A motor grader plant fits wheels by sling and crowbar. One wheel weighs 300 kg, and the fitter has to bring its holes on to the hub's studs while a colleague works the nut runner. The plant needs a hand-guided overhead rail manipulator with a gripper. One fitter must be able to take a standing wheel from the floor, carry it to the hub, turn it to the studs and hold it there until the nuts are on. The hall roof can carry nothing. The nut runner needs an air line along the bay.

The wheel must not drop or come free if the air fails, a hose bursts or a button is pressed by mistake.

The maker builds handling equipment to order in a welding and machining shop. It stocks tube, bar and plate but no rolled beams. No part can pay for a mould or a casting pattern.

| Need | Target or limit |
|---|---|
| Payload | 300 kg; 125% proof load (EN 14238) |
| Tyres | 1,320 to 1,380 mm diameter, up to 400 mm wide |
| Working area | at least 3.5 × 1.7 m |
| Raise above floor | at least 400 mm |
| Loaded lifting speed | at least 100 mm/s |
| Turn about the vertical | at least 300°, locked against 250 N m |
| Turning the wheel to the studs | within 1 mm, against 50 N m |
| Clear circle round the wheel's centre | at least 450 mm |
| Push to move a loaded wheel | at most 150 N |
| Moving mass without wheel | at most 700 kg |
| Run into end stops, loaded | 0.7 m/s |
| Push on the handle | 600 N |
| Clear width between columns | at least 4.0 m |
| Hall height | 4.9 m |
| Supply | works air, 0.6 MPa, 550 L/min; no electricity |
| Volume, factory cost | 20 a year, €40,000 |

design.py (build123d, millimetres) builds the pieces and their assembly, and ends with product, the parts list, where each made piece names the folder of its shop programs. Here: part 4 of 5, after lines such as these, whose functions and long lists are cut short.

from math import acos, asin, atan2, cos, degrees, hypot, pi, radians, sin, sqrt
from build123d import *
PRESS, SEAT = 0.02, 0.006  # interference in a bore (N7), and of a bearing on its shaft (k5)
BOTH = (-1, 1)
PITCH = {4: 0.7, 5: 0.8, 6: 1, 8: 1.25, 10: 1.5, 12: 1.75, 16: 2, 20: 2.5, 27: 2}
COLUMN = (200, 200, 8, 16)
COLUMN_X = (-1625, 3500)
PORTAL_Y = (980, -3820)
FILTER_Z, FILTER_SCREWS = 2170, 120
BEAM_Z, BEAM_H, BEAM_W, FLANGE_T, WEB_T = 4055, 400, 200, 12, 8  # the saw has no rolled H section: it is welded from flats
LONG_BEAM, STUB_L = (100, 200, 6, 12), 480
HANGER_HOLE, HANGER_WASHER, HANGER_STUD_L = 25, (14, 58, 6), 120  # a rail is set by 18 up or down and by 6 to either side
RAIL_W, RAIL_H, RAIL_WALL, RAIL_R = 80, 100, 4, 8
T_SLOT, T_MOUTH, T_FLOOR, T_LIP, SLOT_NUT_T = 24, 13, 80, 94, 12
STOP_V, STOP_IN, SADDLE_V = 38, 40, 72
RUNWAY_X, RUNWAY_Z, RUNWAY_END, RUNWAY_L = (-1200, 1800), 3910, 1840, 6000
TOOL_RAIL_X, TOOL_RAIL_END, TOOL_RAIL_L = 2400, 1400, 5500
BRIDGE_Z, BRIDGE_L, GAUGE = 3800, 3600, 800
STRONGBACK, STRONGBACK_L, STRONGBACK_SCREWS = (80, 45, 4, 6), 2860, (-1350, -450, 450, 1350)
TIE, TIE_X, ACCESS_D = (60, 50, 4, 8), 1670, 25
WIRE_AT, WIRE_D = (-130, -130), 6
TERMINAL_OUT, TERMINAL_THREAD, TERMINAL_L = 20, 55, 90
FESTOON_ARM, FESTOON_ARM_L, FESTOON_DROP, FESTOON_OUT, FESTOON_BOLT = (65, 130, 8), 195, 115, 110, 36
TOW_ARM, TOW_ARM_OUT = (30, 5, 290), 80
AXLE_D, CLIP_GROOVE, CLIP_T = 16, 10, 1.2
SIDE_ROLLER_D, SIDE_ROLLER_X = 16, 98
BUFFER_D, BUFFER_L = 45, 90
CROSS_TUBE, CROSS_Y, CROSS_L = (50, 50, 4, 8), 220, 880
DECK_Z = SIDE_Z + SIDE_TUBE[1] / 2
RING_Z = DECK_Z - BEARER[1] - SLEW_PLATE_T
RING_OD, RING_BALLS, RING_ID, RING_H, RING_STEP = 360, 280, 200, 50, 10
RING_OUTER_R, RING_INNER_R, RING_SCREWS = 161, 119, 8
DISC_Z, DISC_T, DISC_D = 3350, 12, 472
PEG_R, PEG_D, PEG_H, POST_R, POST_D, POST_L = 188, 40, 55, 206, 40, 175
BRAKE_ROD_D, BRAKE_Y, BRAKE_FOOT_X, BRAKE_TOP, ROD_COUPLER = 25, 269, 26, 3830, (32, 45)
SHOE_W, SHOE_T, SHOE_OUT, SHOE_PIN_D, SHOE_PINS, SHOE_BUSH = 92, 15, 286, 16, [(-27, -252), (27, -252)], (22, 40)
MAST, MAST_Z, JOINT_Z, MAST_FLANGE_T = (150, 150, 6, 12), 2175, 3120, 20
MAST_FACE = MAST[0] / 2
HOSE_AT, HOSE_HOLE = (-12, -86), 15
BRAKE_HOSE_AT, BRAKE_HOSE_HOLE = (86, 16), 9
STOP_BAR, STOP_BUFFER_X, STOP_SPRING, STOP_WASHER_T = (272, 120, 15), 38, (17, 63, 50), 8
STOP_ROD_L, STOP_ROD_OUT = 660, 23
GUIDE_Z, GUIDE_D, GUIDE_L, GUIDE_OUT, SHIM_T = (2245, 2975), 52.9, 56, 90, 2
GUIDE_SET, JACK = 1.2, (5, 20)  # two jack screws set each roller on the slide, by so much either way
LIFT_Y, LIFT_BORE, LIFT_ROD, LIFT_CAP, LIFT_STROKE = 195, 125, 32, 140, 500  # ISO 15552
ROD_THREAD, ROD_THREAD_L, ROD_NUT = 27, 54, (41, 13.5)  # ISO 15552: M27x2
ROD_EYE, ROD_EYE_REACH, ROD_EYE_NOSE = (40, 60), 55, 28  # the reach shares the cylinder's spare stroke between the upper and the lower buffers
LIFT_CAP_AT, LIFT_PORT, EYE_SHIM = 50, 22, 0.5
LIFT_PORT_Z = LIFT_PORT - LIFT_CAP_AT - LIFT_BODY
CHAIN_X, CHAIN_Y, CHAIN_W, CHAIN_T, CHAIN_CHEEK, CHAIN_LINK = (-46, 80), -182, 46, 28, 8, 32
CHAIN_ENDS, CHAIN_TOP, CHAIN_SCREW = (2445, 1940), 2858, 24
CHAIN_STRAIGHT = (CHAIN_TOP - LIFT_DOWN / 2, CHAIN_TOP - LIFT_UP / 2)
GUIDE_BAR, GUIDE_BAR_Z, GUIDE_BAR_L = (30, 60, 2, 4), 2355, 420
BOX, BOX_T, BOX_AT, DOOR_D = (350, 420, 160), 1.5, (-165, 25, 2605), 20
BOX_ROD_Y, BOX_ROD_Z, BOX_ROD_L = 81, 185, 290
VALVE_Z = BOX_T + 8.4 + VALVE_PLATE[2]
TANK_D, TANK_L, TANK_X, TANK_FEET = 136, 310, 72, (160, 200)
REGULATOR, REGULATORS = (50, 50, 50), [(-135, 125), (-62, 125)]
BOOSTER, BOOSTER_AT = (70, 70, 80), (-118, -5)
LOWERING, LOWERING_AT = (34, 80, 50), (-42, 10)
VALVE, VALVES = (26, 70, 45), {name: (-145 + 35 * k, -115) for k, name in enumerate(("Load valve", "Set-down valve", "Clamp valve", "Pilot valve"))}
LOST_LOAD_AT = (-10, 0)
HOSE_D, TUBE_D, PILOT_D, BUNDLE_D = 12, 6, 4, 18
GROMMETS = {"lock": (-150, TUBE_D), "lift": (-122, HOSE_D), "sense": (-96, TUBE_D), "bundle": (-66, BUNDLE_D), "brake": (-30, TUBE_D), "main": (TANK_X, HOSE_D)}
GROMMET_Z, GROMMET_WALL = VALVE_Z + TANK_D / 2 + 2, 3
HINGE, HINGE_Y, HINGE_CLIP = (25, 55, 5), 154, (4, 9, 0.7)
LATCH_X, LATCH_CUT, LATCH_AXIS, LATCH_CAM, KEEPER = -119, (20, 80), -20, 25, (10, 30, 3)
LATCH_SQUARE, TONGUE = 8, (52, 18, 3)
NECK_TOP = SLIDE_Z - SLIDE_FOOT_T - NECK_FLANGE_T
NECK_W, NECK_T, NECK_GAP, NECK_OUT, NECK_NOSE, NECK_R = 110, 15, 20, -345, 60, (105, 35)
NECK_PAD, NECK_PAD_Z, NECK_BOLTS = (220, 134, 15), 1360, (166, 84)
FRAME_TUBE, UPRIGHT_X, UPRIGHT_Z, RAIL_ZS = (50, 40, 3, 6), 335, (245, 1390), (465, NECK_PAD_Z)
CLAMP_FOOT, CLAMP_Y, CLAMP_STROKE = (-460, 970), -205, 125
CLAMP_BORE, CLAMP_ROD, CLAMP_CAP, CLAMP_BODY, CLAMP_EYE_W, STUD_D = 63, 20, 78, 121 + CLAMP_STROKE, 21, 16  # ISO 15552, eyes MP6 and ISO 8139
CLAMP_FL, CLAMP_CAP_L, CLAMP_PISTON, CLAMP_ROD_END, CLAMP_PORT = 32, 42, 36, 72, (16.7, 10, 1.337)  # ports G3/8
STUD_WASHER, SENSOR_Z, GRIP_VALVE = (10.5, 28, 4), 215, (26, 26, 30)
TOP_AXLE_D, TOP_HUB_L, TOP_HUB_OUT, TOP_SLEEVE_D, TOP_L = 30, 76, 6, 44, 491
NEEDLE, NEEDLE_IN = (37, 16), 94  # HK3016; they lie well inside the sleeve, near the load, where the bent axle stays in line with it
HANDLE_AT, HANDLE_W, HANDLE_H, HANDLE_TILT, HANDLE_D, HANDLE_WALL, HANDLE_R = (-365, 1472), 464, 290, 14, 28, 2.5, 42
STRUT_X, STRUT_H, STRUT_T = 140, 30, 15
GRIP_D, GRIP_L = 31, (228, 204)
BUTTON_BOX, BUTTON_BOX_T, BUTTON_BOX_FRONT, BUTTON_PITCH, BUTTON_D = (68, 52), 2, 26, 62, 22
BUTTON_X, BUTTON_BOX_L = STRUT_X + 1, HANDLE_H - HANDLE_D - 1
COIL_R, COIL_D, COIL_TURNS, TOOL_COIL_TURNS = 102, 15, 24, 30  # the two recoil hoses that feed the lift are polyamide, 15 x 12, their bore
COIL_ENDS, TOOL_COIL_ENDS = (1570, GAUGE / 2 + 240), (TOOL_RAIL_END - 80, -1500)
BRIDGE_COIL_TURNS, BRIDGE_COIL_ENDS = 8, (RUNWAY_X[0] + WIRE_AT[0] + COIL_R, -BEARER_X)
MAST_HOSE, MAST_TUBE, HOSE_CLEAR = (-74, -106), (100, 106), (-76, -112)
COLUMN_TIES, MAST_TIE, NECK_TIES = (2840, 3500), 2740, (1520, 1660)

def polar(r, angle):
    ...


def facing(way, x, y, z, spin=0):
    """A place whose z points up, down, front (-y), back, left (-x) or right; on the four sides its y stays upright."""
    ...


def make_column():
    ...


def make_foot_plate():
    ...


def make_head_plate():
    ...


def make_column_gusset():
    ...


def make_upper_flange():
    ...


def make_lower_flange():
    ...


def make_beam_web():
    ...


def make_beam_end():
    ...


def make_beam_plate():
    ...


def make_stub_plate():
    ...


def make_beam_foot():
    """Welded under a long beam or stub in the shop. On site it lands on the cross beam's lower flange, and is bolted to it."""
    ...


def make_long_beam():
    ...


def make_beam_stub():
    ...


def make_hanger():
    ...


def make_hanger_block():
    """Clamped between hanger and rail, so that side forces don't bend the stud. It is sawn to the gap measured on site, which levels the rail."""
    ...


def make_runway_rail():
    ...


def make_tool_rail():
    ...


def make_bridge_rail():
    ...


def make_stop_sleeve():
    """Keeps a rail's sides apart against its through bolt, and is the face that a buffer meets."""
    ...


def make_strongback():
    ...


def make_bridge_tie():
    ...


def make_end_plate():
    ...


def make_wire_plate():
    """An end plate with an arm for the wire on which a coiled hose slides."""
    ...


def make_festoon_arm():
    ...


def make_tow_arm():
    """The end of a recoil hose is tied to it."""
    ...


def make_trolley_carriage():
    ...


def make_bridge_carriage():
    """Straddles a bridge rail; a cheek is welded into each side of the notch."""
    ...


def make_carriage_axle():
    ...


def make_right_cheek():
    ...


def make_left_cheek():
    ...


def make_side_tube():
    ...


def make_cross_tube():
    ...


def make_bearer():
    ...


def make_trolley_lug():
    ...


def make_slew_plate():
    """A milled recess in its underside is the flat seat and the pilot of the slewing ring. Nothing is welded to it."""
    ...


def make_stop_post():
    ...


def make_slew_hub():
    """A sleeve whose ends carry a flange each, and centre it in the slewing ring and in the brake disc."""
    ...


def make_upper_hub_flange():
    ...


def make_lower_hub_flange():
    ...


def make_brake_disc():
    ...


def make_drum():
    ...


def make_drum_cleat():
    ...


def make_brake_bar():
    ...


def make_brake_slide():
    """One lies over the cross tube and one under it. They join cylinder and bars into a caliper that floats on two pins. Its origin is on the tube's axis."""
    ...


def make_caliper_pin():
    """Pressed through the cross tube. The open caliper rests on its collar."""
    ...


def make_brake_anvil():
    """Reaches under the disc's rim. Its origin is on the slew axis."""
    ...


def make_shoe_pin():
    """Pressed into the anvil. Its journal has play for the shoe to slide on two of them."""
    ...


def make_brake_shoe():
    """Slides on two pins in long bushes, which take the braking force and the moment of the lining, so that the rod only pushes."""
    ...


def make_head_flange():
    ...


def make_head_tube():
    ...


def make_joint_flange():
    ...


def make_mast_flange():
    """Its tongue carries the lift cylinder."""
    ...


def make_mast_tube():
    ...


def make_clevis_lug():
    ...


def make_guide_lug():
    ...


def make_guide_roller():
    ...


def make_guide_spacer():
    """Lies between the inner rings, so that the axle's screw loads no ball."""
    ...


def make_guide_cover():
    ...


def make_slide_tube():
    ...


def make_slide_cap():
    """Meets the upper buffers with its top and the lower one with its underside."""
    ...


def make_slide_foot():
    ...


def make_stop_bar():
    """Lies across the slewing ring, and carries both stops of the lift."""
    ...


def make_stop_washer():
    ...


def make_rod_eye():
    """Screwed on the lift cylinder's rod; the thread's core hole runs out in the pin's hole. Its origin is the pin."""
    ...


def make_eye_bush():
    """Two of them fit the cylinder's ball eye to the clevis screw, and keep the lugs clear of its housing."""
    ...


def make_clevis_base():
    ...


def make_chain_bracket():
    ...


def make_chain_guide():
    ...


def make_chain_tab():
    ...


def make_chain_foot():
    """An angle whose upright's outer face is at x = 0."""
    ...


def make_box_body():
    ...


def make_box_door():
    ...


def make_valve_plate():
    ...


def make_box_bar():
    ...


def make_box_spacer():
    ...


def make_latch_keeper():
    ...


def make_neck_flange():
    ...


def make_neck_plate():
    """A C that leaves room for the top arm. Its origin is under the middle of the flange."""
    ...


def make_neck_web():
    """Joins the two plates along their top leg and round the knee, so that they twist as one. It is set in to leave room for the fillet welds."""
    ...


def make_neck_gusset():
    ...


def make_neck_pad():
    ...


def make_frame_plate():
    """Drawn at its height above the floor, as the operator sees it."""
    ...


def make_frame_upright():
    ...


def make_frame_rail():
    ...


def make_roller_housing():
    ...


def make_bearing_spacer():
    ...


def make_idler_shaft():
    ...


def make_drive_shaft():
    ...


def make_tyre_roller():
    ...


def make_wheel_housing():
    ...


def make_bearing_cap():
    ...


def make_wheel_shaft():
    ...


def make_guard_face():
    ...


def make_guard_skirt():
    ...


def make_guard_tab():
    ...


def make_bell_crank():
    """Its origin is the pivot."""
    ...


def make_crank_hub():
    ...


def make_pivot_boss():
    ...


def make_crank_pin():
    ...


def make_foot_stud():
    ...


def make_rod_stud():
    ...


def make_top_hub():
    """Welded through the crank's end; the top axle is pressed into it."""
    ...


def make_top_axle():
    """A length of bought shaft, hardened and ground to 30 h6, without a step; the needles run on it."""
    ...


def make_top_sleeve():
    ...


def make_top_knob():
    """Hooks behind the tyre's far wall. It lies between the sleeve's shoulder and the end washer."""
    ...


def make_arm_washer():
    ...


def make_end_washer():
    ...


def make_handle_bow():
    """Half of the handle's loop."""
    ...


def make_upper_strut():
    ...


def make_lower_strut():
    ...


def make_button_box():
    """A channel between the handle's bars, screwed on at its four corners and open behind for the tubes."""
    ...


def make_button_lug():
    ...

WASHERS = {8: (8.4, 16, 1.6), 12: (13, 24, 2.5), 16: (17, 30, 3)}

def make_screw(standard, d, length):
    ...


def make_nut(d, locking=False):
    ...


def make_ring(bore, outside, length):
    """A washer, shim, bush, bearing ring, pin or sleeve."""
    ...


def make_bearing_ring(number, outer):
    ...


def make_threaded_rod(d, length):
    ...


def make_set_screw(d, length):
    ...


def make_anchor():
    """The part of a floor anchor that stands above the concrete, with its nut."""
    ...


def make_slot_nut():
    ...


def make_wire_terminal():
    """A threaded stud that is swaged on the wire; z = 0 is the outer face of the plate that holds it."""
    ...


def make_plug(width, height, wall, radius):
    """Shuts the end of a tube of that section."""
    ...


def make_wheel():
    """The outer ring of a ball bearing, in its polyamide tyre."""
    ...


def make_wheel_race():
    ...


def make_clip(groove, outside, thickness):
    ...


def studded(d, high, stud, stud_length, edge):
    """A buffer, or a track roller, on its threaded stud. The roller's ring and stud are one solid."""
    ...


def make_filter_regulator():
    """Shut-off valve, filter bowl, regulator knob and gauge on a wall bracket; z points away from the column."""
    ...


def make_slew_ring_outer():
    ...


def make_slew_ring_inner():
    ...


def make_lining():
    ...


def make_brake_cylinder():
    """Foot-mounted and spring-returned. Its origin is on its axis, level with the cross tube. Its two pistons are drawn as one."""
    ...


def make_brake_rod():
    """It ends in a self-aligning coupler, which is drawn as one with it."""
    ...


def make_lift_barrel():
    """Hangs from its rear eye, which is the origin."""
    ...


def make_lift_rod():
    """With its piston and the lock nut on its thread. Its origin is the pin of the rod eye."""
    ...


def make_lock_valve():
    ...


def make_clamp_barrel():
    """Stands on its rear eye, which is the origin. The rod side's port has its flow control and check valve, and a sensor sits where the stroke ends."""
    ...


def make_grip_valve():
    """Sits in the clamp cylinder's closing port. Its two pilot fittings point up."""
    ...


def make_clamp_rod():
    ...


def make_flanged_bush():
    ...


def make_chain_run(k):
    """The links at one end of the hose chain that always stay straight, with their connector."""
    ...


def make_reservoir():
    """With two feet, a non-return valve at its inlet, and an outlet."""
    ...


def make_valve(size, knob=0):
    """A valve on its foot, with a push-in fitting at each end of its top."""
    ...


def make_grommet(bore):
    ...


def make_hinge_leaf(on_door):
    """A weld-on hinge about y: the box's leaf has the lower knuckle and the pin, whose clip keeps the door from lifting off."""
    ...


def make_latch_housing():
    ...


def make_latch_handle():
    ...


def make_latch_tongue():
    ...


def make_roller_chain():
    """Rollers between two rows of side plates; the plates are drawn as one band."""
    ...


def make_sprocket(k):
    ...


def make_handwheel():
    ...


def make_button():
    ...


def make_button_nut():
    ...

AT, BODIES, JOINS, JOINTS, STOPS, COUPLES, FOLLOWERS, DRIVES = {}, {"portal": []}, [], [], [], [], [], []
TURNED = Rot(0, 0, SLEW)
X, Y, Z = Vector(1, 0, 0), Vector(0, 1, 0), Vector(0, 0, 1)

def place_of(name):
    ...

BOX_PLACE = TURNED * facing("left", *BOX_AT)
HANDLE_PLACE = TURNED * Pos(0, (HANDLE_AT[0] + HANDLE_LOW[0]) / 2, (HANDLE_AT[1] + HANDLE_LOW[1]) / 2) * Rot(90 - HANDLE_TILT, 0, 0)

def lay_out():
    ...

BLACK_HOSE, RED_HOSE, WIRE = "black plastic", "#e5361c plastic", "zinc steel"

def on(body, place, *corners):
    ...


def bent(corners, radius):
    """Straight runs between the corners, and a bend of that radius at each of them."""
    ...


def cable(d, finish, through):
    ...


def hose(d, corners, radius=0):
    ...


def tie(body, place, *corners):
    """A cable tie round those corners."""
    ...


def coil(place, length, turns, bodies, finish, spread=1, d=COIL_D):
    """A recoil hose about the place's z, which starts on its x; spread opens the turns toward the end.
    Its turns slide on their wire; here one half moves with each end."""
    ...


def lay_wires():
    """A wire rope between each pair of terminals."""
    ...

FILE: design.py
def lay_supply():
    """From the filter-regulator along the runway and the bridge, and down through the slew to the reservoir."""
    here, (x, y) = Location(), (COLUMN_X[0], PORTAL_Y[0])
    left, right = RUNWAY_X[0] + WIRE_AT[0], TOOL_RAIL_X + WIRE_AT[0]
    half, beside = COLUMN[0] / 2 + 1, COLUMN[0] / 2 + HOSE_D / 2 + 2
    low, tool_low = (RUNWAY_Z + WIRE_AT[1] + (WIRE_D + d) / 2 - 2 * COIL_R for d in (COIL_D, HOSE_D))
    port = y - COLUMN[1] / 2 - 38
    behind_beam, side, high = y + BEAM_W / 2 + 2 * HOSE_D, RAIL_W / 2 + HOSE_D, RUNWAY_Z + RAIL_H / 2
    riser = [(x + 50, port, FILTER_Z), (x + 170, port, FILTER_Z - 10), (x + 170, port, FILTER_Z - 150), (x, y - beside - 8, FILTER_Z - 170),
             (x - beside - 8, y - beside - 8, FILTER_Z - 150), (x - beside - 8, y + beside + 8, FILTER_Z - 100), (x, y + beside, FILTER_Z), (x, y + beside, high - 300),
             (x, behind_beam, high - 200), (x, behind_beam, high), (RUNWAY_X[0] - side, behind_beam, high)]
    branch = [(x, behind_beam, high - 150), (x + 150, behind_beam, BEAM_Z + 30), (TOOL_RAIL_X - side - 60, behind_beam, BEAM_Z + 30)]
    for run, rail_x, end, z in ((riser, RUNWAY_X[0], COIL_ENDS[0], low), (branch, TOOL_RAIL_X, TOOL_COIL_ENDS[0], tool_low)):
        run += [(rail_x - side, end, high), (rail_x - side + 30, end, z), (rail_x + WIRE_AT[0], end, z)]
    lines = [hose(HOSE_D, on("portal", here, *riser), 50), hose(HOSE_D, on("portal", here, *branch), 50),
             coil(facing("front", left, COIL_ENDS[0], low + COIL_R, -90), COIL_ENDS[0] - COIL_ENDS[1], COIL_TURNS + 0.25, ("portal", "bridge"), RED_HOSE),
             coil(facing("front", right, TOOL_COIL_ENDS[0], tool_low + COIL_R, -90), TOOL_COIL_ENDS[0] - TOOL_COIL_ENDS[1], TOOL_COIL_TURNS, ("portal", "portal"), RED_HOSE, spread=6, d=HOSE_D)]
    # The tool hose ends in a self-sealing coupling
    lines.append(cable(24, WIRE, bent(on("portal", Pos(right, TOOL_COIL_ENDS[1], tool_low), (0, 0, 0), (60, 0, 0)), 0)))
    lines += [tie("portal", Pos(x, y, z), (-half, -half), (half, -half), (half, half), (0, beside + HOSE_D / 2 + 2), (-half, half)) for z in COLUMN_TIES]

    # The bridge's recoil hose is tied to a tow arm at each end.
    (first, last), rail_side, wire_z = BRIDGE_COIL_ENDS, (GAUGE + RAIL_W) / 2, BRIDGE_Z + STOP_V - FESTOON_DROP
    wire_y, top, floor = rail_side + FESTOON_OUT, wire_z + (WIRE_D + COIL_D) / 2, -BOX[1] / 2
    over, arm = DECK_Z + CROSS_TUBE[1] + TOW_ARM[1] + HOSE_D / 2 + 1, TOW_ARM[0] / 2 + 4
    lines.append(hose(HOSE_D, on("bridge", here, (first, COIL_ENDS[1], low + COIL_R), (first, COIL_ENDS[1], top), (first, wire_y, top))))
    lines.append(coil(facing("right", first, wire_y, top - COIL_R, 90), last - first, BRIDGE_COIL_TURNS, ("bridge", "trolley"), BLACK_HOSE))
    lines.append(tie("bridge", facing("right", first + 6, rail_side + TOW_ARM_OUT, wire_z - 20), (-arm, -3), (arm, -3), (arm, 30 + COIL_D / 2), (-arm, 30 + COIL_D / 2)))
    lines.append(tie("trolley", facing("back", last, rail_side - 30, over), (-arm, -15), (arm, -15), (arm, 8), (-arm, 8)))
    corners = on("trolley", here, (last, wire_y, top), (last, wire_y - 40, top), (last, rail_side + 10, over + 25), (last, rail_side - 20, over), (last, CROSS_Y - 70, over),
                 (-60, 70, over + 80), (-10, -10, over + 80))
    corners += on("slew", TURNED, (*HOSE_AT, RING_Z + 50), (*HOSE_AT, DISC_Z - 70), (*HOSE_CLEAR, JOINT_Z + 50), (*HOSE_CLEAR, JOINT_Z - 50),
                  (*MAST_HOSE, JOINT_Z - 200), (*MAST_HOSE, BOX_AT[2] + floor - 50))
    corners += on("slew", BOX_PLACE, (TANK_X, floor - 50, GROMMET_Z), (TANK_X, -TANK_L / 2 - 12, GROMMET_Z))
    face, (hose_x, hose_y), (tube_x, tube_y) = MAST_FACE + 2, MAST_HOSE, MAST_TUBE
    lines.append(tie("slew", TURNED * Pos(0, 0, MAST_TIE), (-face, face), (hose_x - 9, hose_y - 11), (face, -face), (tube_x + 7, tube_y + 7)))
    return lines + [hose(HOSE_D, corners, 3 * HOSE_D)]


def fitting(at, size, end):
    return Vector(at[0], at[1] + end * (size[1] / 2 - 7), VALVE_Z + size[2] + 8)


def in_box(d, *corners, radius=0):
    return hose(d, on("slew", BOX_PLACE, *corners), radius)


def lay_box_tubes(sheath):
    """The tubes between the valves, and from them to the bundle's end"""
    load, set_down, clamp, brake = VALVES.values()
    inlet, main_x, main_z, pilot_z, ceiling = fitting(BOOSTER_AT, BOOSTER, 1), -12, 140, 112, BOX[1] / 2 - 12
    top_of = lambda at, size, x=0, y=0: Vector(at[0] + x, at[1] + y, VALVE_Z + size[2])
    arch = lambda d, a, b, z: in_box(d, a, (a.X, a.Y, z), (b.X, b.Y, z), b, radius=3 * d)
    # Reservoir to booster, clamp valve and brake valve; booster to lowering valve
    lines = [in_box(10, (TANK_X, TANK_L / 2 + 12, GROMMET_Z), (TANK_X, ceiling, GROMMET_Z), (main_x, ceiling, main_z), (main_x, inlet.Y, main_z),
                    (inlet.X, inlet.Y, main_z), inlet, radius=30), arch(HOSE_D, fitting(BOOSTER_AT, BOOSTER, -1), fitting(LOWERING_AT, LOWERING, -1), main_z)]
    for k, at in enumerate((clamp, brake)):
        feed = fitting(at, VALVE, 1)
        lines.append(in_box(PILOT_D, (main_x, inlet.Y + 40 + 14 * k, main_z), (main_x - 8 * k, feed.Y + 30, main_z - 15 - 8 * k), (feed.X, feed.Y, main_z - 15 - 8 * k), feed))
    # Ahead of the non-return valve: to the bundle and to the regulators, and from these through the load valve to the booster's pilot
    strand, tap, feeds = sheath + (2.5, 0, 5), Vector(TANK_X, sheath.Y + 6, GROMMET_Z), [fitting(at, REGULATOR, 1) for at in REGULATORS]
    lines.append(in_box(PILOT_D, (TANK_X, sheath.Y, GROMMET_Z), (TANK_X - 40, sheath.Y, pilot_z), (-45, sheath.Y + 30, pilot_z), strand + (0, 30, 0), strand))
    lines.append(in_box(PILOT_D, tap, (main_x + 8, tap.Y, pilot_z), (main_x + 8, feeds[0].Y, pilot_z), (feeds[0].X, feeds[0].Y, pilot_z), feeds[0]))
    lines.append(in_box(PILOT_D, (feeds[1].X, feeds[1].Y, pilot_z), feeds[1]))
    for k, at in enumerate(REGULATORS):
        out, into, z = fitting(at, REGULATOR, -1), fitting(load, VALVE, 1) + (4 * k - 2, 0, 0), pilot_z + 6 + 6 * k
        lines.append(in_box(PILOT_D, out, (out.X, out.Y, z), (into.X, 50, z), (into.X, into.Y, z), into))
    lines.append(arch(PILOT_D, fitting(load, VALVE, -1), top_of(BOOSTER_AT, BOOSTER, -14), main_z - 8))
    # From the buttons: load, release, clamp and brake
    for k, at in enumerate(VALVES.values()):
        strand, port = sheath + (4 * k - 6, 0, 1), top_of(at, VALVE, 0, -8)
        lines.append(in_box(PILOT_D, strand, strand + (0, 25, 0), (port.X, port.Y, GROMMET_Z + 16), port))
    # From the set-down valve: to the lowering valve while the tyre hangs, and to the clamp valve once it stands
    lines.append(arch(PILOT_D, top_of(set_down, VALVE, 0, 8), top_of(LOWERING_AT, LOWERING), pilot_z + 2))
    lines.append(arch(PILOT_D, fitting(set_down, VALVE, 1) + (3, 0, 0), top_of(clamp, VALVE, 0, 8), GROMMET_Z + 8))
    # The lost-load valve: from the lock valve's pilot line, from the tube that senses the lift cylinder, and to the load valve
    strand, port = sheath + (-2.5, 0, 5), top_of(LOST_LOAD_AT, VALVE)
    lines.append(in_box(PILOT_D, strand, strand + (0, 20, 0), (port.X - 8, brake[1] - 15, pilot_z - 14), (port.X, port.Y, pilot_z - 14), port))
    tee, port, lane = fitting(set_down, VALVE, -1) + (0, 0, 15), fitting(LOST_LOAD_AT, VALVE, -1), (set_down[0] + clamp[0]) / 2
    lines.append(in_box(PILOT_D, tee, (lane, tee.Y, tee.Z), (lane, port.Y - 32, tee.Z), (port.X, port.Y, tee.Z), port))
    lines.append(arch(PILOT_D, fitting(LOST_LOAD_AT, VALVE, 1), top_of(load, VALVE, 0, 8), pilot_z - 8))
    for s in BOTH:
        port, strand = fitting(clamp, VALVE, -1) + (3 * s, 0, 0), sheath + (3 * s, 0, -4)
        lines.append(in_box(TUBE_D, port, port + (0, 0, 42), strand + (0, 10, 0), strand, radius=18))
    return lines


def lay_handle_tubes(end):
    """From the bundle's end to the buttons and to the clamp cylinder. A button takes its air at the side, and gives it out at the back."""
    back, side, pitch = BUTTON_BOX_FRONT - 42, BUTTON_X - 12, BUTTON_PITCH
    inlets, behind_boxes, turn = back + 8, back - 37, pitch + 28
    enable, load, brake, clamp, release, stop = (Vector(a * BUTTON_X, b * pitch, back) for a in BOTH for b in (-1, 0, 1))
    handle = lambda *corners: on("lift", HANDLE_PLACE, *corners)
    # Pilot air comes to the stop button, goes on to brake, load and enable, and only from enable to clamp and release.
    lines = [hose(PILOT_D, on("lift", TURNED, end + (6, 0, 0), end + (6, 0, -45)) + handle((70, -40, -70), (side, turn, behind_boxes), (side, turn, inlets), (side, pitch, inlets))),
             hose(PILOT_D, handle(stop - X * 5, stop - X * 5 - Z * 37, (90, turn, behind_boxes), (55, turn, inlets), (-55, turn, inlets), (-90, turn, behind_boxes), (-side, turn, behind_boxes),
                                  (-side, turn, inlets), (-side, -pitch, inlets))),
             hose(PILOT_D, handle(enable, enable - Z * 37, (side, -turn, behind_boxes), (side, -turn, inlets), (side, 0, inlets)))]
    for k, seat in enumerate((brake, clamp, release, stop)):
        first = end + (4 * k - 6, -3, 0)
        lines.append(hose(PILOT_D, on("lift", TURNED, first, first - Z * 40) + handle((seat.X / 2, seat.Y / 2 - 40, -70), seat - Z * 45, seat), 18))
    # The load button's air goes through the grip valve and the sensor before it enters the bundle.
    barrel = lambda *corners: on("clamp barrel", place_of("Clamp barrel-1"), *[(x, 0, z) for x, z in corners])
    across = lambda step, x: on("lift", TURNED, (-STRUT_X - 25, CLAMP_Y - 15, NECK_PAD_Z - 115 + step), (CLAMP_FOOT[0] + x, CLAMP_Y, NECK_PAD_Z - 160 + step))
    sheath = lambda step: on("lift", TURNED, end + (step / 2, 5, 0), end + (step / 2, 5, step - 55))
    cap, port, low, high = CLAMP_CAP / 2, CLAMP_CAP / 2 + GRIP_VALVE[2], CLAMP_FL + 20, CLAMP_FL + CLAMP_BODY - 20
    pilots, sensor = low + GRIP_VALVE[1] / 2 + 6, CLAMP_BORE / 2 + 20
    return lines + [
        hose(PILOT_D, handle(load, load - Z * 70) + across(-14, 130) + barrel((cap + 24, pilots + 50), (cap + 24, pilots))),
        hose(PILOT_D, barrel((cap + 12, pilots), (cap + 12, pilots + 40), (sensor - 6, SENSOR_Z - 55), (sensor - 6, SENSOR_Z - 15))),
        hose(PILOT_D, sheath(-7) + across(-7, 180) + barrel((sensor + 32, SENSOR_Z), (sensor, SENSOR_Z)), 24),
        hose(TUBE_D, sheath(0) + across(0, port + 82) + barrel((port + 82, low - 130), (port + 32, low - 130), (port + 32, low), (port, low)), 24),
        hose(TUBE_D, sheath(7) + across(7, 200) + barrel((port + 32, high), (port, high)), 24)]


def lay_cables():
    floor, here, x = -BOX[1] / 2, Location(), {name: at for name, (at, _) in GROMMETS.items()}
    sheath, lock = Vector(x["bundle"], floor + 22, GROMMET_Z), place_of("Lock valve-1")
    lowering, brake_valve, set_down = fitting(LOWERING_AT, LOWERING, 1), fitting(VALVES["Pilot valve"], VALVE, -1), fitting(VALVES["Set-down valve"], VALVE, -1)
    lines = lay_wires() + lay_supply() + lay_box_tubes(sheath)
    lift = on("slew", BOX_PLACE, lowering, lowering + (0, 0, 85), lowering + (-18, -105, 85), (x["lift"], floor + 35, GROMMET_Z), (x["lift"], floor - 105, GROMMET_Z))
    lines.append(hose(HOSE_D, lift + on("slew", lock, (0, -80, 20), (0, -36, 20)), 3 * HOSE_D))
    strand = sheath + (-2.5, 0, 5)
    pilot = on("slew", BOX_PLACE, strand, strand + (0, 24, 0), (x["lock"], floor + 46, GROMMET_Z + 22), (x["lock"], floor + 14, GROMMET_Z), (x["lock"], floor - 45, GROMMET_Z))
    lines.append(hose(TUBE_D, pilot + on("slew", lock, (0, 0, 85), (0, 0, 44)), 3 * TUBE_D))
    sense = on("slew", BOX_PLACE, set_down, set_down + (0, 0, 40), (x["sense"], floor + 25, GROMMET_Z), (x["sense"], floor - 24, GROMMET_Z))
    lines.append(hose(TUBE_D, sense + on("slew", lock, (50, 0, 20), (26, 0, 20)), 3 * TUBE_D))

    port_y, port_z = BRAKE_Y - 42, BRAKE_TOP - 12
    brake = on("slew", BOX_PLACE, brake_valve, brake_valve + (0, 0, 35), (x["brake"], floor + 30, GROMMET_Z), (x["brake"], floor - 35, GROMMET_Z))
    brake += on("slew", TURNED, (-120, MAST_TUBE[1], BOX_AT[2] + floor - 35), (*MAST_TUBE, BOX_AT[2] + floor - 35), (*MAST_TUBE, JOINT_Z + 50), (*BRAKE_HOSE_AT, DISC_Z - 60), (*BRAKE_HOSE_AT, RING_Z + 40))
    lines.append(hose(TUBE_D, brake + on("trolley", here, (25, 0, port_z - 130), (0, 0, port_z - 30), (0, 0, port_z))))
    lines.append(hose(TUBE_D, on("front caliper", here, (0, -port_y, port_z)) + on("rear caliper", here, (0, port_y, port_z))))

    radius, neck_side = (CHAIN_X[1] - CHAIN_X[0]) / 2, NECK_GAP / 2 + NECK_T + 2
    neck = (neck_side + BUNDLE_D / 2, NECK_OUT + NECK_W / 2)
    bundle = on("slew", BOX_PLACE, sheath, (x["bundle"], floor - 105, GROMMET_Z))
    bundle += on("slew", TURNED, (CHAIN_X[0], CHAIN_Y, BOX_AT[2] + floor - 105), *[(u, CHAIN_Y, CHAIN_TOP + radius) for u in CHAIN_X])
    end = Vector(*neck, NECK_PAD_Z - 50)
    bundle += on("lift", TURNED, (CHAIN_X[1], CHAIN_Y, CHAIN_STRAIGHT[1]), (CHAIN_X[1], CHAIN_Y, NECK_TOP - 20), (*neck, NECK_TOP - 150), end)
    lines.append(hose(BUNDLE_D, bundle, radius))
    round_neck = [(a * neck_side, b * (NECK_W / 2 + 2)) for a, b in ((-1, -1), (1, -1), (1, 1), (-1, 1))]
    lines += [tie("lift", TURNED * Pos(0, neck[1], z), *round_neck[:2], (neck_side + BUNDLE_D + 2, 0), *round_neck[2:]) for z in NECK_TIES]
    # The links that roll through the chain's bend are drawn as the strands of their two cheeks
    for a in BOTH:
        for b in BOTH:
            xs, y = (CHAIN_X[0] - a * CHAIN_T / 4, CHAIN_X[1] + a * CHAIN_T / 4), CHAIN_Y + b * (CHAIN_W - CHAIN_T / 2) / 2
            bend = radius + a * CHAIN_T / 4
            strand = on("slew", TURNED, (xs[0], y, CHAIN_STRAIGHT[0]), *[(u, y, CHAIN_TOP + bend) for u in xs]) + on("lift", TURNED, (xs[1], y, CHAIN_STRAIGHT[1]))
            lines.append(hose(CHAIN_T / 2, strand, bend))
    return lines + lay_handle_tubes(end)


MILD, S355, C45, CRMO = "mild steel S235", "structural steel S355", "steel C45", "alloy steel 42CrMo4"
ALLOY, INOX, SHEET, SHAFTING, NYLON = "aluminium 6063-T6", "stainless steel 304", "steel DC01", "hardened shaft steel", "PA6"
WHITE, PORTAL_WHITE, YELLOW, BLACK = "#f4f4f4 paint", "#dfdfda paint", "#e0a030 paint", "#202126 paint"
BLUE, LIGHT_BLUE, IVORY, PALE = "#34558f paint", "#5580b0 paint", "#ddd7c2 plastic", "#ececec plastic"
RAIL_GREY = "#e4e5e3 paint"  # the rails are too long for the anodising bath
BRIGHT, BLACKENED, PHOSPHATED, ZINC = "stainless steel", "blackened steel", "blackened steel, phosphated and oiled", "zinc steel"
MADE = [
    (MILD, PORTAL_WHITE, ["Column", "Foot plate", "Head plate", "Column gusset", "Upper flange", "Lower flange", "Beam web", "Beam end", "Long beam",
        "Beam stub", "Beam plate", "Stub plate", "Beam foot", "Hanger", "Hanger block", "Wire plate", "Bridge tie"]),
    (ALLOY, RAIL_GREY, ["Runway rail", "Tool rail", "Bridge rail", "Strongback"]),
    (MILD, YELLOW, ["End plate"]),
    (S355, LIGHT_BLUE, ["Trolley carriage"]),
    (S355, BLUE, ["Bridge carriage"]),
    (MILD, BLUE, ["Right cheek", "Left cheek"]),
    (MILD, BLACK, ["Festoon arm", "Tow arm"]),
    (MILD, WHITE, ["Side tube", "Cross tube", "Bearer", "Trolley lug", "Slew plate", "Brake bar", "Brake slide", "Brake anvil", "Brake shoe",
        "Head flange", "Head tube", "Joint flange", "Mast tube", "Guide lug", "Clevis base", "Chain bracket", "Chain guide", "Chain tab",
        "Chain foot", "Box bar", "Box spacer", "Neck gusset", "Guard tab", "Handle bow", "Upper strut", "Lower strut", "Button lug"]),
    (S355, WHITE, ["Mast flange", "Clevis lug", "Neck flange", "Neck plate", "Neck web", "Neck pad", "Frame plate", "Frame upright", "Frame rail", "Pivot boss",
        "Bell crank", "Crank hub", "Top hub", "Roller housing"]),
    (SHEET, WHITE, ["Box body", "Box door", "Latch keeper", "Guard face", "Guard skirt", "Button box"]),
    (INOX, BRIGHT, ["Brake disc", "Drum", "Drum cleat", "Guide cover"]),
    (S355, PHOSPHATED, ["Slide tube", "Slide foot", "Slide cap"]),
    (S355, BLACKENED, ["Slew hub", "Upper hub flange", "Lower hub flange", "Stop post", "Stop bar", "Arm washer"]),
    (C45, BLACKENED, ["Carriage axle", "Guide roller", "Guide spacer", "Wheel housing", "Wheel shaft", "Foot stud", "Rod stud", "Caliper pin", "Shoe pin", "Eye bush"]),
    (CRMO, BLACKENED, ["Idler shaft", "Drive shaft", "Crank pin"]),
    (SHAFTING, "steel", ["Top axle"]),
    (MILD, ZINC, ["Valve plate", "Bearing spacer", "Bearing cap", "End washer", "Stop sleeve", "Stop washer"]),
    (S355, ZINC, ["Top sleeve", "Rod eye"]),
    (NYLON, IVORY, ["Tyre roller", "Top knob"]),
]
SCREWS = {
    "Beam bolt": ("ISO4017", 20, 35), "Runway bolt": ("ISO4762", 16, 50), "Stop bolt": ("ISO4017", 12, 100), "Saddle bolt": ("ISO4017", 12, 110),
    "End screw": ("ISO7380", 6, 20), "Slot screw": ("ISO4762", 12, 25), "Small screw": ("ISO4762", 6, 12), "Hanging bolt": ("ISO4762", 16, 50),
    "Ring screw": ("ISO4762", 12, 65), "Guide axle": ("ISO4762", 12, 100), "Cleat screw": ("ISO4762", 6, 16), "Bearer screw": ("ISO4762", 16, 40),
    "Caliper screw": ("ISO4762", 10, 40), "Anvil screw": ("ISO4762", 10, 30), "Cover screw": ("ISO7380", 4, 8), "Clevis screw": ("ISO4762", 20, 90),
    "Head bolt": ("ISO4017", 16, 50), "Mast screw": ("ISO4762", 16, 40), "Clevis base screw": ("ISO4762", 12, 30), "Stop bar screw": ("ISO4762", 12, 80),
    "Chain screw": ("ISO4762", 5, 20), "Plate screw": ("ISO4762", 5, 8), "Flange screw": ("ISO4762", 12, 35), "Housing screw": ("ISO10642", 12, 25),
    "Cap screw": ("ISO4762", 8, 30), "Arm screw": ("ISO4762", 12, 25), "Foot stud screw": ("ISO4762", 10, 90), "Rod stud screw": ("ISO4762", 10, 60),
    "Strut screw": ("ISO4762", 8, 25), "Drum screw": ("ISO4762", 6, 30), "Post screw": ("ISO4762", 16, 90),
}
# Screws that have no lock nut go in with thread locker


def thread(male, d, start, end, pitch=None):
    return {"male": male, "d": d, "pitch": pitch or PITCH[d], "from": list(start), "to": list(end)}


def unit(name, finish=None, **more):
    return {"bought": name, **({"finish": finish} if finish else {}), **more}


CLAMP_UNIT = "air cylinder ISO 15552 63x125, rod 20 longer, with 16 mm eyes, meter-in flow controls, piloted check valves and air sensor"
LIFT_UNIT = "low-friction air cylinder ISO 15552 125x500, cushioned, with rear ball eye MP6 and rod nut"
BRAKE_UNIT = "tandem air cylinder 50x10, spring return, foot mount, long rod 25 with self-aligning coupler"
CHAIN_THREADS = [thread(False, 5, *[(e * CHAIN_T / 2, s * (CHAIN_W - CHAIN_CHEEK) / 2, CHAIN_SCREW) for e in BOTH]) for s in BOTH]
RING_THREADS = [thread(False, 12, *[(*polar(RING_OUTER_R, (k + 0.5) * 360 / RING_SCREWS), RING_STEP + z) for z in (RING_H, 0)]) for k in range(RING_SCREWS)]
BOUGHT = {
    "Floor anchor": unit("floor anchor M20 with nut", ZINC, material="steel"),
    "Slot nut": unit("T-slot nut M12", ZINC, material="steel", threads=[thread(False, 12, (0, 0, 0), (0, -SLOT_NUT_T, 0))]),
    "Wire terminal": unit("swage stud terminal M8 for 6 mm wire rope", "stainless steel", material="stainless steel 304", threads=[
        thread(True, 8, (0, 0, TERMINAL_OUT), (0, 0, TERMINAL_OUT - TERMINAL_THREAD))]),
    "Wire nut": unit("ISO4032 M8"),
    "Box nut": unit("ISO4032 M10"),
    "Hanger nut": unit("ISO4032 M12"),
    "Stop nut": unit("ISO4032 M16"),
    "Lock nut M12": unit("ISO7040 M12"),
    "Lock nut M16": unit("ISO7040 M16"),
    "Lock nut M20": unit("ISO7040 M20"),
    "Hanging washer": unit("ISO7089 M16"),
    "Slot washer": unit("ISO7089 M12"),
    "Cap washer": unit("ISO7089 M8"),
    "Hanger washer": unit("large washer DIN 1052 14x58x6", ZINC, material="steel"),
    "Stud washer": unit("thick washer DIN 6340 10.5x28x4", BLACKENED, material="steel"),
    "Hanger stud": unit(f"ROD M12x{HANGER_STUD_L}", ZINC),
    "Stop rod": unit(f"ROD M16x{STOP_ROD_L}", BLACKENED),
    "Jack screw": unit(f"ISO4026 M{JACK[0]}x{JACK[1]}", BLACKENED),
    "Box rod": unit(f"ROD M10x{BOX_ROD_L}", BLACKENED),
    "Mast dowel": unit("ISO2338 10x32"),
    "Neck dowel": unit("ISO2338 8x28"),
    "Roller pin": unit("spring pin ISO 8752 10x100", BLACKENED, material="spring steel"),
    "Spring pin 8": unit("spring pin ISO 8752 8x50", BLACKENED, material="spring steel"),
    "Spring pin 6": unit("spring pin ISO 8752 6x40", BLACKENED, material="spring steel"),
    "Stub plug": unit("tube plug 100x200x6", PALE, material="LDPE"),
    "Strongback plug": unit("tube plug 80x45x4", PALE, material="LDPE"),
    "Tie plug": unit("tube plug 60x50x4", PALE, material="LDPE"),
    "Cross plug": unit("tube plug 50x50x4", PALE, material="LDPE"),
    "Guide plug": unit("tube plug 30x60x2", PALE, material="LDPE"),
    "Upright plug": unit("tube plug 50x40x3", PALE, material="LDPE"),
    "Wheel": unit("ball bearing with polyamide tyre 12x48x14, sealed", IVORY, material="PA6", grams=45),
    "Wheel race": unit("ball bearing with polyamide tyre 12x48x14, sealed", "steel", material="steel", grams=25),
    "Wheel clip": unit("DIN6799 10"),
    "Hinge clip": unit("DIN6799 4"),
    "Side roller": unit("stud track roller 16x11 with M6 stud", "steel", material="steel", grams=18, threads=[thread(True, 6, (0, 0, 0), (0, 0, -10))]),
    "Buffer": unit("cellular polyurethane buffer 45x90 with M6 stud", "black rubber", material="TPU", grams=92, threads=[thread(True, 6, (0, 0, 0), (0, 0, -10))]),
    "Slew buffer": unit("polyurethane buffer 40x55 on a steel core with M10 stud", "#e0a030 plastic", material="TPU", grams=160, threads=[thread(True, 10, (0, 0, 0), (0, 0, -12))]),
    "Lift buffer": unit("polyurethane buffer 40x55 on a steel core with M10 stud", "#e0a030 plastic", material="TPU", grams=160, threads=[thread(True, 10, (0, 0, 0), (0, 0, -12))]),
    "Stop spring": unit("polyurethane hollow buffer ISO 10069 63x17x50, 90 Shore A", "#e0a030 plastic", material="TPU", grams=175),
    "Filter regulator": unit("air filter-regulator G1/2 with lockable shut-off valve and gauge, 1 MPa", "aluminium", material="aluminium", grams=750),
    "Slew ring outer": unit("four-point ball slewing ring bearing 200x360x60 with lip seals and grease nipple", "steel", material="steel", grams=14000, threads=RING_THREADS),
    "Slew ring inner": unit("four-point ball slewing ring bearing 200x360x60 with lip seals and grease nipple", "steel", material="steel", grams=11500),
    "Brake cylinder": unit(BRAKE_UNIT, WHITE, material="aluminium", grams=1400),
    "Brake rod": unit(BRAKE_UNIT, "chrome", material="steel", grams=1750, threads=[
        thread(True, 16, (0, 0, 0), (0, 0, 1 - SHOE_T))]),
    "Brake lining": unit("moulded friction lining 36x24x10", "dark grey plastic", material="bakelite", grams=17),
    "Bearing 4301 inner ring": unit("double-row ball bearing 4301-2RS C3 12x37x17", "steel", material="steel", grams=37),
    "Bearing 4301 outer ring": unit("double-row ball bearing 4301-2RS C3 12x37x17", "steel", material="steel", grams=55),
    "Bearing 6004 inner ring": unit("BEARING 6004"),
    "Bearing 6004 outer ring": unit("BEARING 6004"),
    "Bearing 6009 inner ring": unit("ball bearing 6009-2RS 45x75x16", "steel", material="steel", grams=90),
    "Bearing 6009 outer ring": unit("ball bearing 6009-2RS 45x75x16", "steel", material="steel", grams=155),
    "Guide shim": unit("support washer DIN 988 12x18x2", "steel", material="steel"),
    "Eye shim": unit("shim ring DIN 988 20x28x0.5", "steel", material="steel"),
    "Lift barrel": unit(LIFT_UNIT, "aluminium", material="aluminium", grams=9500, threads=[
        thread(False, 21, (-LIFT_CAP / 2, 0, LIFT_PORT_Z), (16 - LIFT_CAP / 2, 0, LIFT_PORT_Z), 1.814)]),
    "Lift rod": unit(LIFT_UNIT, "chrome", material="steel", grams=6500, threads=[
        thread(True, ROD_THREAD, (0, 0, ROD_EYE_REACH), (0, 0, ROD_EYE_REACH + ROD_NUT[1] - ROD_THREAD_L))]),
    "Lock valve": unit("piloted air lock valve G1/2 with excess-flow shut-off and gauge port", "aluminium", material="aluminium", grams=180, threads=[thread(True, 21, (0, 0, 0), (0, 0, -14), 1.814)]),
    "Fixed chain run": unit("energy chain 22x30 inside, R63, with end connectors", "black plastic", material="PA6", threads=CHAIN_THREADS),
    "Moving chain run": unit("energy chain 22x30 inside, R63, with end connectors", "black plastic", material="PA6", threads=CHAIN_THREADS),
    "Reservoir": unit("air reservoir 4 L, 1 MPa, with non-return valve and drain cock", BLUE, material="steel", grams=3200),
    "Balance regulator": unit("precision pilot regulator G1/4, 0.01 to 0.8 MPa", "light grey paint", material="aluminium", grams=300),
    "Volume booster": unit("air volume booster G1/2 with supply-sensing blocking valve", "aluminium", material="aluminium", grams=750),
    "Pilot valve": unit("5/2 air-piloted valve G1/4, spring return", "aluminium", material="aluminium", grams=200),
    "Load valve": unit("5/2 air memory valve G1/4, piloted both ways, set side dominant", "aluminium", material="aluminium", grams=200),
    "Lost-load valve": unit("5/2 pressure-sensing air valve G1/8, adjustable 0.1 to 0.6 MPa", "aluminium", material="aluminium", grams=200),
    "Set-down valve": unit("5/2 pressure-sensing air valve G1/8, adjustable 0.1 to 0.6 MPa", "aluminium", material="aluminium", grams=200),
    "Clamp valve": unit("5/3 air-piloted valve G1/4, spring-centred, exhaust centre", "aluminium", material="aluminium", grams=220),
    "Lowering valve": unit("3/2 air-piloted valve G1/2, normally open, with 2 mm exhaust orifice", "aluminium", material="aluminium", grams=380),
    "Grip valve": unit("pressure sequence air valve G3/8, set to 0.5 MPa", "aluminium", material="aluminium", grams=90, threads=[
        thread(True, CLAMP_PORT[0], (0, 0, 0), (0, 0, -CLAMP_PORT[1]), CLAMP_PORT[2])]),
    "Grommet 6": unit("rubber grommet 6 in 12", "black rubber", material="rubber"),
    "Grommet 12": unit("rubber grommet 12 in 18", "black rubber", material="rubber"),
    "Grommet 18": unit("rubber grommet 18 in 24", "black rubber", material="rubber"),
    "Hinge leaf": unit("weld-on hinge 55, half with grooved pin", BLACK, material="steel"),
    "Door leaf": unit("weld-on hinge 55, socket half", BLACK, material="steel"),
    "Latch housing": unit("snap-in quarter-turn cabinet latch with detent", "black plastic", material="PA6"),
    "Latch handle": unit("snap-in quarter-turn cabinet latch with detent", BLACK, material="zinc", threads=[
        thread(False, 6, (0, 0, -LATCH_CAM - TONGUE[2]), (0, 0, 13 - LATCH_CAM))]),
    "Latch tongue": unit("latch tongue 52 with 8 mm square hole", ZINC, material="steel"),
    "Roller sprocket": unit("sprocket ISO 606 08B-1, 30 teeth, bore 30", BLACKENED, material="steel"),
    "Wheel sprocket": unit("sprocket ISO 606 08B-1, 19 teeth, bore 18", BLACKENED, material="steel"),
    "Roller chain": unit("roller chain ISO 606 08B-1, 162 links", "steel", material="steel", grams=1420),
    "Handwheel": unit("three-spoke handwheel 250 with crank handle, bore 18", BLACK, material="aluminium", grams=830),
    "Crank bush": unit("flanged bronze bush 30x34x20", "bronze", material="bronze"),
    "Shoe bush": unit("bronze bush ISO 4379 16x22x40", "bronze", material="bronze"),
    "Needle bearing": unit("drawn cup needle roller bearing HK3016-2RS 30x37x16", "steel", material="steel", grams=31),
    "Clamp barrel": unit(CLAMP_UNIT, "aluminium", material="aluminium", grams=2100, threads=[
        thread(False, CLAMP_PORT[0], *[(CLAMP_CAP / 2 - depth, 0, CLAMP_FL + 20) for depth in (0, CLAMP_PORT[1] + 2)], CLAMP_PORT[2])]),
    "Clamp rod": unit(CLAMP_UNIT, BLACKENED, material="steel", grams=1200),
    "Button": unit("3/2 push-button air valve, 22 mm", "aluminium", material="aluminium", grams=45, threads=[thread(True, BUTTON_D, (0, 0, 0), (0, 0, -12), 1)]),
    "Latching button": unit("3/2 latching push-button air valve, 22 mm", "aluminium", material="aluminium", grams=45, threads=[thread(True, BUTTON_D, (0, 0, 0), (0, 0, -12), 1)]),
    "Stop button": unit("3/2 latching stop-button air valve, 22 mm", "red plastic", material="aluminium", grams=45, threads=[thread(True, BUTTON_D, (0, 0, 0), (0, 0, -12), 1)]),
    "Button nut": unit("panel nut M22x1", ZINC, material="steel", threads=[thread(False, BUTTON_D, (0, 0, 0), (0, 0, 5), 1)]),
    "Long grip": unit("self-adhesive rubber grip tape 1.5 thick, wound 228 wide", "black rubber", material="rubber", flexible=True),
    "Short grip": unit("self-adhesive rubber grip tape 1.5 thick, wound 204 wide", "black rubber", material="rubber", flexible=True),
}


def copies(piece, shape):
    return [place * shape for place in AT[piece]]


if __name__ == "__main__":
    order = lay_out()
    assembly = Compound(children=[
        *copies("Column", make_column()),  # Column
        *copies("Foot plate", make_foot_plate()),  # Foot plate
        *copies("Head plate", make_head_plate()),  # Head plate
        *copies("Column gusset", make_column_gusset()),  # Column gusset
        *copies("Upper flange", make_upper_flange()),  # Upper flange
        *copies("Lower flange", make_lower_flange()),  # Lower flange
        *copies("Beam web", make_beam_web()),  # Beam web
        *copies("Beam end", make_beam_end()),  # Beam end
        *copies("Long beam", make_long_beam()),  # Long beam
        *copies("Beam stub", make_beam_stub()),  # Beam stub
        *copies("Beam plate", make_beam_plate()),  # Beam plate
        *copies("Stub plate", make_stub_plate()),  # Stub plate
        *copies("Beam foot", make_beam_foot()),  # Beam foot
        *copies("Hanger", make_hanger()),  # Hanger
        *copies("Hanger block", make_hanger_block()),  # Hanger block
        *copies("Wire plate", make_wire_plate()),  # Wire plate
        *copies("Bridge tie", make_bridge_tie()),  # Bridge tie
        *copies("Runway rail", make_runway_rail()),  # Runway rail
        *copies("Tool rail", make_tool_rail()),  # Tool rail
        *copies("Bridge rail", make_bridge_rail()),  # Bridge rail
        *copies("Strongback", make_strongback()),  # Strongback
        *copies("End plate", make_end_plate()),  # End plate
        *copies("Trolley carriage", make_trolley_carriage()),  # Trolley carriage
        *copies("Bridge carriage", make_bridge_carriage()),  # Bridge carriage
        *copies("Right cheek", make_right_cheek()),  # Right cheek
        *copies("Left cheek", make_left_cheek()),  # Left cheek
        *copies("Festoon arm", make_festoon_arm()),  # Festoon arm
        *copies("Tow arm", make_tow_arm()),  # Tow arm
        *copies("Side tube", make_side_tube()),  # Side tube
        *copies("Cross tube", make_cross_tube()),  # Cross tube
        *copies("Bearer", make_bearer()),  # Bearer
        *copies("Trolley lug", make_trolley_lug()),  # Trolley lug
        *copies("Slew plate", make_slew_plate()),  # Slew plate
        *copies("Stop post", make_stop_post()),  # Stop post
        *copies("Brake bar", make_brake_bar()),  # Brake bar
        *copies("Brake slide", make_brake_slide()),  # Brake slide
        *copies("Caliper pin", make_caliper_pin()),  # Caliper pin
        *copies("Shoe pin", make_shoe_pin()),  # Shoe pin
        *copies("Brake anvil", make_brake_anvil()),  # Brake anvil
        *copies("Head flange", make_head_flange()),  # Head flange
        *copies("Head tube", make_head_tube()),  # Head tube
        *copies("Joint flange", make_joint_flange()),  # Joint flange
        *copies("Mast tube", make_mast_tube()),  # Mast tube
        *copies("Guide lug", make_guide_lug()),  # Guide lug
        *copies("Clevis base", make_clevis_base()),  # Clevis base
        *copies("Chain bracket", make_chain_bracket()),  # Chain bracket
        *copies("Chain guide", make_chain_guide()),  # Chain guide
        *copies("Chain tab", make_chain_tab()),  # Chain tab
        *copies("Chain foot", make_chain_foot()),  # Chain foot
        *copies("Box bar", make_box_bar()),  # Box bar
        *copies("Box spacer", make_box_spacer()),  # Box spacer
        *copies("Neck gusset", make_neck_gusset()),  # Neck gusset
        *copies("Guard tab", make_guard_tab()),  # Guard tab
        *copies("Handle bow", make_handle_bow()),  # Handle bow
        *copies("Upper strut", make_upper_strut()),  # Upper strut
        *copies("Lower strut", make_lower_strut()),  # Lower strut
        *copies("Mast flange", make_mast_flange()),  # Mast flange
        *copies("Clevis lug", make_clevis_lug()),  # Clevis lug
        *copies("Neck flange", make_neck_flange()),  # Neck flange
        *copies("Neck plate", make_neck_plate()),  # Neck plate
        *copies("Neck web", make_neck_web()),  # Neck web
        *copies("Neck pad", make_neck_pad()),  # Neck pad
        *copies("Frame plate", make_frame_plate()),  # Frame plate
        *copies("Frame upright", make_frame_upright()),  # Frame upright
        *copies("Frame rail", make_frame_rail()),  # Frame rail
        *copies("Pivot boss", make_pivot_boss()),  # Pivot boss
        *copies("Bell crank", make_bell_crank()),  # Bell crank
        *copies("Crank hub", make_crank_hub()),  # Crank hub
        *copies("Top hub", make_top_hub()),  # Top hub
        *copies("Roller housing", make_roller_housing()),  # Roller housing
        *copies("Box body", make_box_body()),  # Box body
        *copies("Box door", make_box_door()),  # Box door
        *copies("Latch keeper", make_latch_keeper()),  # Latch keeper
        *copies("Guard face", make_guard_face()),  # Guard face
        *copies("Guard skirt", make_guard_skirt()),  # Guard skirt
        *copies("Button box", make_button_box()),  # Button box
        *copies("Button lug", make_button_lug()),  # Button lug
        *copies("Brake disc", make_brake_disc()),  # Brake disc
        *copies("Drum", make_drum()),  # Drum
        *copies("Drum cleat", make_drum_cleat()),  # Drum cleat
        *copies("Guide cover", make_guide_cover()),  # Guide cover
        *copies("Slide tube", make_slide_tube()),  # Slide tube

        *copies("Slide foot", make_slide_foot()),  # Slide foot
        *copies("Slide cap", make_slide_cap()),  # Slide cap
        *copies("Slew hub", make_slew_hub()),  # Slew hub
        *copies("Upper hub flange", make_upper_hub_flange()),  # Upper hub flange
        *copies("Lower hub flange", make_lower_hub_flange()),  # Lower hub flange
        *copies("Brake shoe", make_brake_shoe()),  # Brake shoe
        *copies("Stop bar", make_stop_bar()),  # Stop bar
        *copies("Stop washer", make_stop_washer()),  # Stop washer
        *copies("Rod eye", make_rod_eye()),  # Rod eye
        *copies("Eye bush", make_eye_bush()),  # Eye bush
        *copies("Arm washer", make_arm_washer()),  # Arm washer
        *copies("Carriage axle", make_carriage_axle()),  # Carriage axle
        *copies("Guide roller", make_guide_roller()),  # Guide roller
        *copies("Guide spacer", make_guide_spacer()),  # Guide spacer
        *copies("Wheel housing", make_wheel_housing()),  # Wheel housing
        *copies("Wheel shaft", make_wheel_shaft()),  # Wheel shaft
        *copies("Foot stud", make_foot_stud()),  # Foot stud
        *copies("Rod stud", make_rod_stud()),  # Rod stud
        *copies("Idler shaft", make_idler_shaft()),  # Idler shaft
        *copies("Drive shaft", make_drive_shaft()),  # Drive shaft
        *copies("Crank pin", make_crank_pin()),  # Crank pin
        *copies("Top axle", make_top_axle()),  # Top axle
        *copies("Valve plate", make_valve_plate()),  # Valve plate
        *copies("Bearing spacer", make_bearing_spacer()),  # Bearing spacer
        *copies("Bearing cap", make_bearing_cap()),  # Bearing cap
        *copies("End washer", make_end_washer()),  # End washer
        *copies("Stop sleeve", make_stop_sleeve()),  # Stop sleeve
        *copies("Top sleeve", make_top_sleeve()),  # Top sleeve
        *copies("Tyre roller", make_tyre_roller()),  # Tyre roller
        *copies("Top knob", make_top_knob()),  # Top knob
        *copies("Floor anchor", make_anchor()),  # Floor anchor
        *copies("Slot nut", make_slot_nut()),  # Slot nut
        *copies("Wire terminal", make_wire_terminal()),  # Wire terminal
        *copies("Wire nut", make_nut(8)),  # Wire nut
        *copies("Box nut", make_nut(10)),  # Box nut
        *copies("Hanger nut", make_nut(12)),  # Hanger nut
        *copies("Stop nut", make_nut(16)),  # Stop nut
        *copies("Lock nut M12", make_nut(12, True)),  # Lock nut M12
        *copies("Lock nut M16", make_nut(16, True)),  # Lock nut M16
        *copies("Lock nut M20", make_nut(20, True)),  # Lock nut M20
        *copies("Hanging washer", make_ring(*WASHERS[16])),  # Hanging washer
        *copies("Slot washer", make_ring(*WASHERS[12])),  # Slot washer
        *copies("Cap washer", make_ring(*WASHERS[8])),  # Cap washer
        *copies("Hanger washer", make_ring(*HANGER_WASHER)),  # Hanger washer
        *copies("Stud washer", make_ring(*STUD_WASHER)),  # Stud washer
        *copies("Box rod", make_threaded_rod(10, BOX_ROD_L)),  # Box rod
        *copies("Hanger stud", make_threaded_rod(12, HANGER_STUD_L)),  # Hanger stud
        *copies("Stop rod", make_threaded_rod(16, STOP_ROD_L)),  # Stop rod
        *copies("Jack screw", make_set_screw(*JACK)),  # Jack screw
        *copies("Mast dowel", make_ring(0, 10, 32)),  # Mast dowel
        *copies("Neck dowel", make_ring(0, 8, 28)),  # Neck dowel
        *copies("Roller pin", make_ring(6, 10, 100)),  # Roller pin
        *copies("Spring pin 8", make_ring(5, 8, 50)),  # Spring pin 8
        *copies("Spring pin 6", make_ring(3.6, 6, 40)),  # Spring pin 6
        *copies("Stub plug", make_plug(*LONG_BEAM)),  # Stub plug
        *copies("Strongback plug", make_plug(*STRONGBACK)),  # Strongback plug
        *copies("Tie plug", make_plug(*TIE)),  # Tie plug
        *copies("Cross plug", make_plug(*CROSS_TUBE)),  # Cross plug
        *copies("Guide plug", make_plug(*GUIDE_BAR)),  # Guide plug
        *copies("Upright plug", make_plug(*FRAME_TUBE)),  # Upright plug
        *copies("Wheel", make_wheel()),  # Wheel
        *copies("Wheel race", make_wheel_race()),  # Wheel race
        *copies("Wheel clip", make_clip(CLIP_GROOVE, 20, CLIP_T)),  # Wheel clip
        *copies("Hinge clip", make_clip(*HINGE_CLIP)),  # Hinge clip
        *copies("Side roller", studded(SIDE_ROLLER_D, 11, 6, 10, 1)),  # Side roller
        *copies("Buffer", studded(BUFFER_D, BUFFER_L, 6, 10, 3)),  # Buffer
        *copies("Slew buffer", studded(PEG_D, PEG_H, 10, 12, 3)),  # Slew buffer
        *copies("Lift buffer", studded(PEG_D, PEG_H, 10, 12, 3)),  # Lift buffer
        *copies("Stop spring", make_ring(*STOP_SPRING)),  # Stop spring
        *copies("Filter regulator", make_filter_regulator()),  # Filter regulator
        *copies("Slew ring outer", make_slew_ring_outer()),  # Slew ring outer
        *copies("Slew ring inner", make_slew_ring_inner()),  # Slew ring inner
        *copies("Brake cylinder", make_brake_cylinder()),  # Brake cylinder
        *copies("Brake rod", make_brake_rod()),  # Brake rod
        *copies("Brake lining", make_lining()),  # Brake lining
        *copies("Bearing 4301 inner ring", make_bearing_ring("4301", False)),  # Bearing 4301 inner ring
        *copies("Bearing 4301 outer ring", make_bearing_ring("4301", True)),  # Bearing 4301 outer ring
        *copies("Bearing 6004 inner ring", make_bearing_ring("6004", False)),  # Bearing 6004 inner ring
        *copies("Bearing 6004 outer ring", make_bearing_ring("6004", True)),  # Bearing 6004 outer ring
        *copies("Bearing 6009 inner ring", make_bearing_ring("6009", False)),  # Bearing 6009 inner ring
        *copies("Bearing 6009 outer ring", make_bearing_ring("6009", True)),  # Bearing 6009 outer ring
        *copies("Guide shim", make_ring(12.05, 18, SHIM_T)),  # Guide shim
        *copies("Eye shim", make_ring(20.1, 28, EYE_SHIM)),  # Eye shim
        *copies("Lift barrel", make_lift_barrel()),  # Lift barrel
        *copies("Lift rod", make_lift_rod()),  # Lift rod
        *copies("Lock valve", make_lock_valve()),  # Lock valve
        *copies("Fixed chain run", make_chain_run(0)),  # Fixed chain run
        *copies("Moving chain run", make_chain_run(1)),  # Moving chain run
        *copies("Reservoir", make_reservoir()),  # Reservoir
        *copies("Balance regulator", make_valve(REGULATOR, 45)),  # Balance regulator
        *copies("Volume booster", make_valve(BOOSTER)),  # Volume booster
        *copies("Pilot valve", make_valve(VALVE)),  # Pilot valve
        *copies("Clamp valve", make_valve(VALVE)),  # Clamp valve
        *copies("Load valve", make_valve(VALVE)),  # Load valve
        *copies("Set-down valve", make_valve(VALVE)),  # Set-down valve
        *copies("Lost-load valve", make_valve(VALVE)),  # Lost-load valve
        *copies("Lowering valve", make_valve(LOWERING)),  # Lowering valve
        *copies("Grip valve", make_grip_valve()),  # Grip valve
        *copies("Grommet 6", make_grommet(TUBE_D)),  # Grommet 6
        *copies("Grommet 12", make_grommet(HOSE_D)),  # Grommet 12
        *copies("Grommet 18", make_grommet(BUNDLE_D)),  # Grommet 18
        *copies("Hinge leaf", make_hinge_leaf(False)),  # Hinge leaf
        *copies("Door leaf", make_hinge_leaf(True)),  # Door leaf
        *copies("Latch housing", make_latch_housing()),  # Latch housing
        *copies("Latch handle", make_latch_handle()),  # Latch handle
        *copies("Latch tongue", make_latch_tongue()),  # Latch tongue
        *copies("Roller sprocket", make_sprocket(0)),  # Roller sprocket
        *copies("Wheel sprocket", make_sprocket(1)),  # Wheel sprocket
        *copies("Roller chain", make_roller_chain()),  # Roller chain
        *copies("Handwheel", make_handwheel()),  # Handwheel
        *copies("Crank bush", make_flanged_bush()),  # Crank bush
        *copies("Shoe bush", make_ring(SHOE_PIN_D + 0.05, SHOE_BUSH[0] + PRESS, SHOE_BUSH[1])),  # Shoe bush
        *copies("Needle bearing", make_ring(TOP_AXLE_D + 0.03, *NEEDLE)),  # Needle bearing
        *copies("Clamp barrel", make_clamp_barrel()),  # Clamp barrel
        *copies("Clamp rod", make_clamp_rod()),  # Clamp rod
        *copies("Button", make_button()),  # Button
        *copies("Latching button", make_button()),  # Latching button
        *copies("Stop button", make_button()),  # Stop button
        *copies("Button nut", make_button_nut()),  # Button nut
        *copies("Long grip", make_ring(HANDLE_D + 0.05, GRIP_D, GRIP_L[0])),  # Long grip
        *copies("Short grip", make_ring(HANDLE_D + 0.05, GRIP_D, GRIP_L[1])),  # Short grip
        *copies("Beam bolt", make_screw(*SCREWS["Beam bolt"])),  # Beam bolt
        *copies("Runway bolt", make_screw(*SCREWS["Runway bolt"])),  # Runway bolt
        *copies("Stop bolt", make_screw(*SCREWS["Stop bolt"])),  # Stop bolt
        *copies("Saddle bolt", make_screw(*SCREWS["Saddle bolt"])),  # Saddle bolt
        *copies("End screw", make_screw(*SCREWS["End screw"])),  # End screw
        *copies("Slot screw", make_screw(*SCREWS["Slot screw"])),  # Slot screw
        *copies("Small screw", make_screw(*SCREWS["Small screw"])),  # Small screw
        *copies("Hanging bolt", make_screw(*SCREWS["Hanging bolt"])),  # Hanging bolt
        *copies("Ring screw", make_screw(*SCREWS["Ring screw"])),  # Ring screw
        *copies("Guide axle", make_screw(*SCREWS["Guide axle"])),  # Guide axle
        *copies("Cleat screw", make_screw(*SCREWS["Cleat screw"])),  # Cleat screw
        *copies("Bearer screw", make_screw(*SCREWS["Bearer screw"])),  # Bearer screw
        *copies("Caliper screw", make_screw(*SCREWS["Caliper screw"])),  # Caliper screw
        *copies("Anvil screw", make_screw(*SCREWS["Anvil screw"])),  # Anvil screw
        *copies("Cover screw", make_screw(*SCREWS["Cover screw"])),  # Cover screw
        *copies("Clevis screw", make_screw(*SCREWS["Clevis screw"])),  # Clevis screw
        *copies("Head bolt", make_screw(*SCREWS["Head bolt"])),  # Head bolt
        *copies("Mast screw", make_screw(*SCREWS["Mast screw"])),  # Mast screw
        *copies("Clevis base screw", make_screw(*SCREWS["Clevis base screw"])),  # Clevis base screw
        *copies("Stop bar screw", make_screw(*SCREWS["Stop bar screw"])),  # Stop bar screw
        *copies("Chain screw", make_screw(*SCREWS["Chain screw"])),  # Chain screw
        *copies("Plate screw", make_screw(*SCREWS["Plate screw"])),  # Plate screw
        *copies("Flange screw", make_screw(*SCREWS["Flange screw"])),  # Flange screw
        *copies("Housing screw", make_screw(*SCREWS["Housing screw"])),  # Housing screw
        *copies("Cap screw", make_screw(*SCREWS["Cap screw"])),  # Cap screw
        *copies("Arm screw", make_screw(*SCREWS["Arm screw"])),  # Arm screw
        *copies("Foot stud screw", make_screw(*SCREWS["Foot stud screw"])),  # Foot stud screw
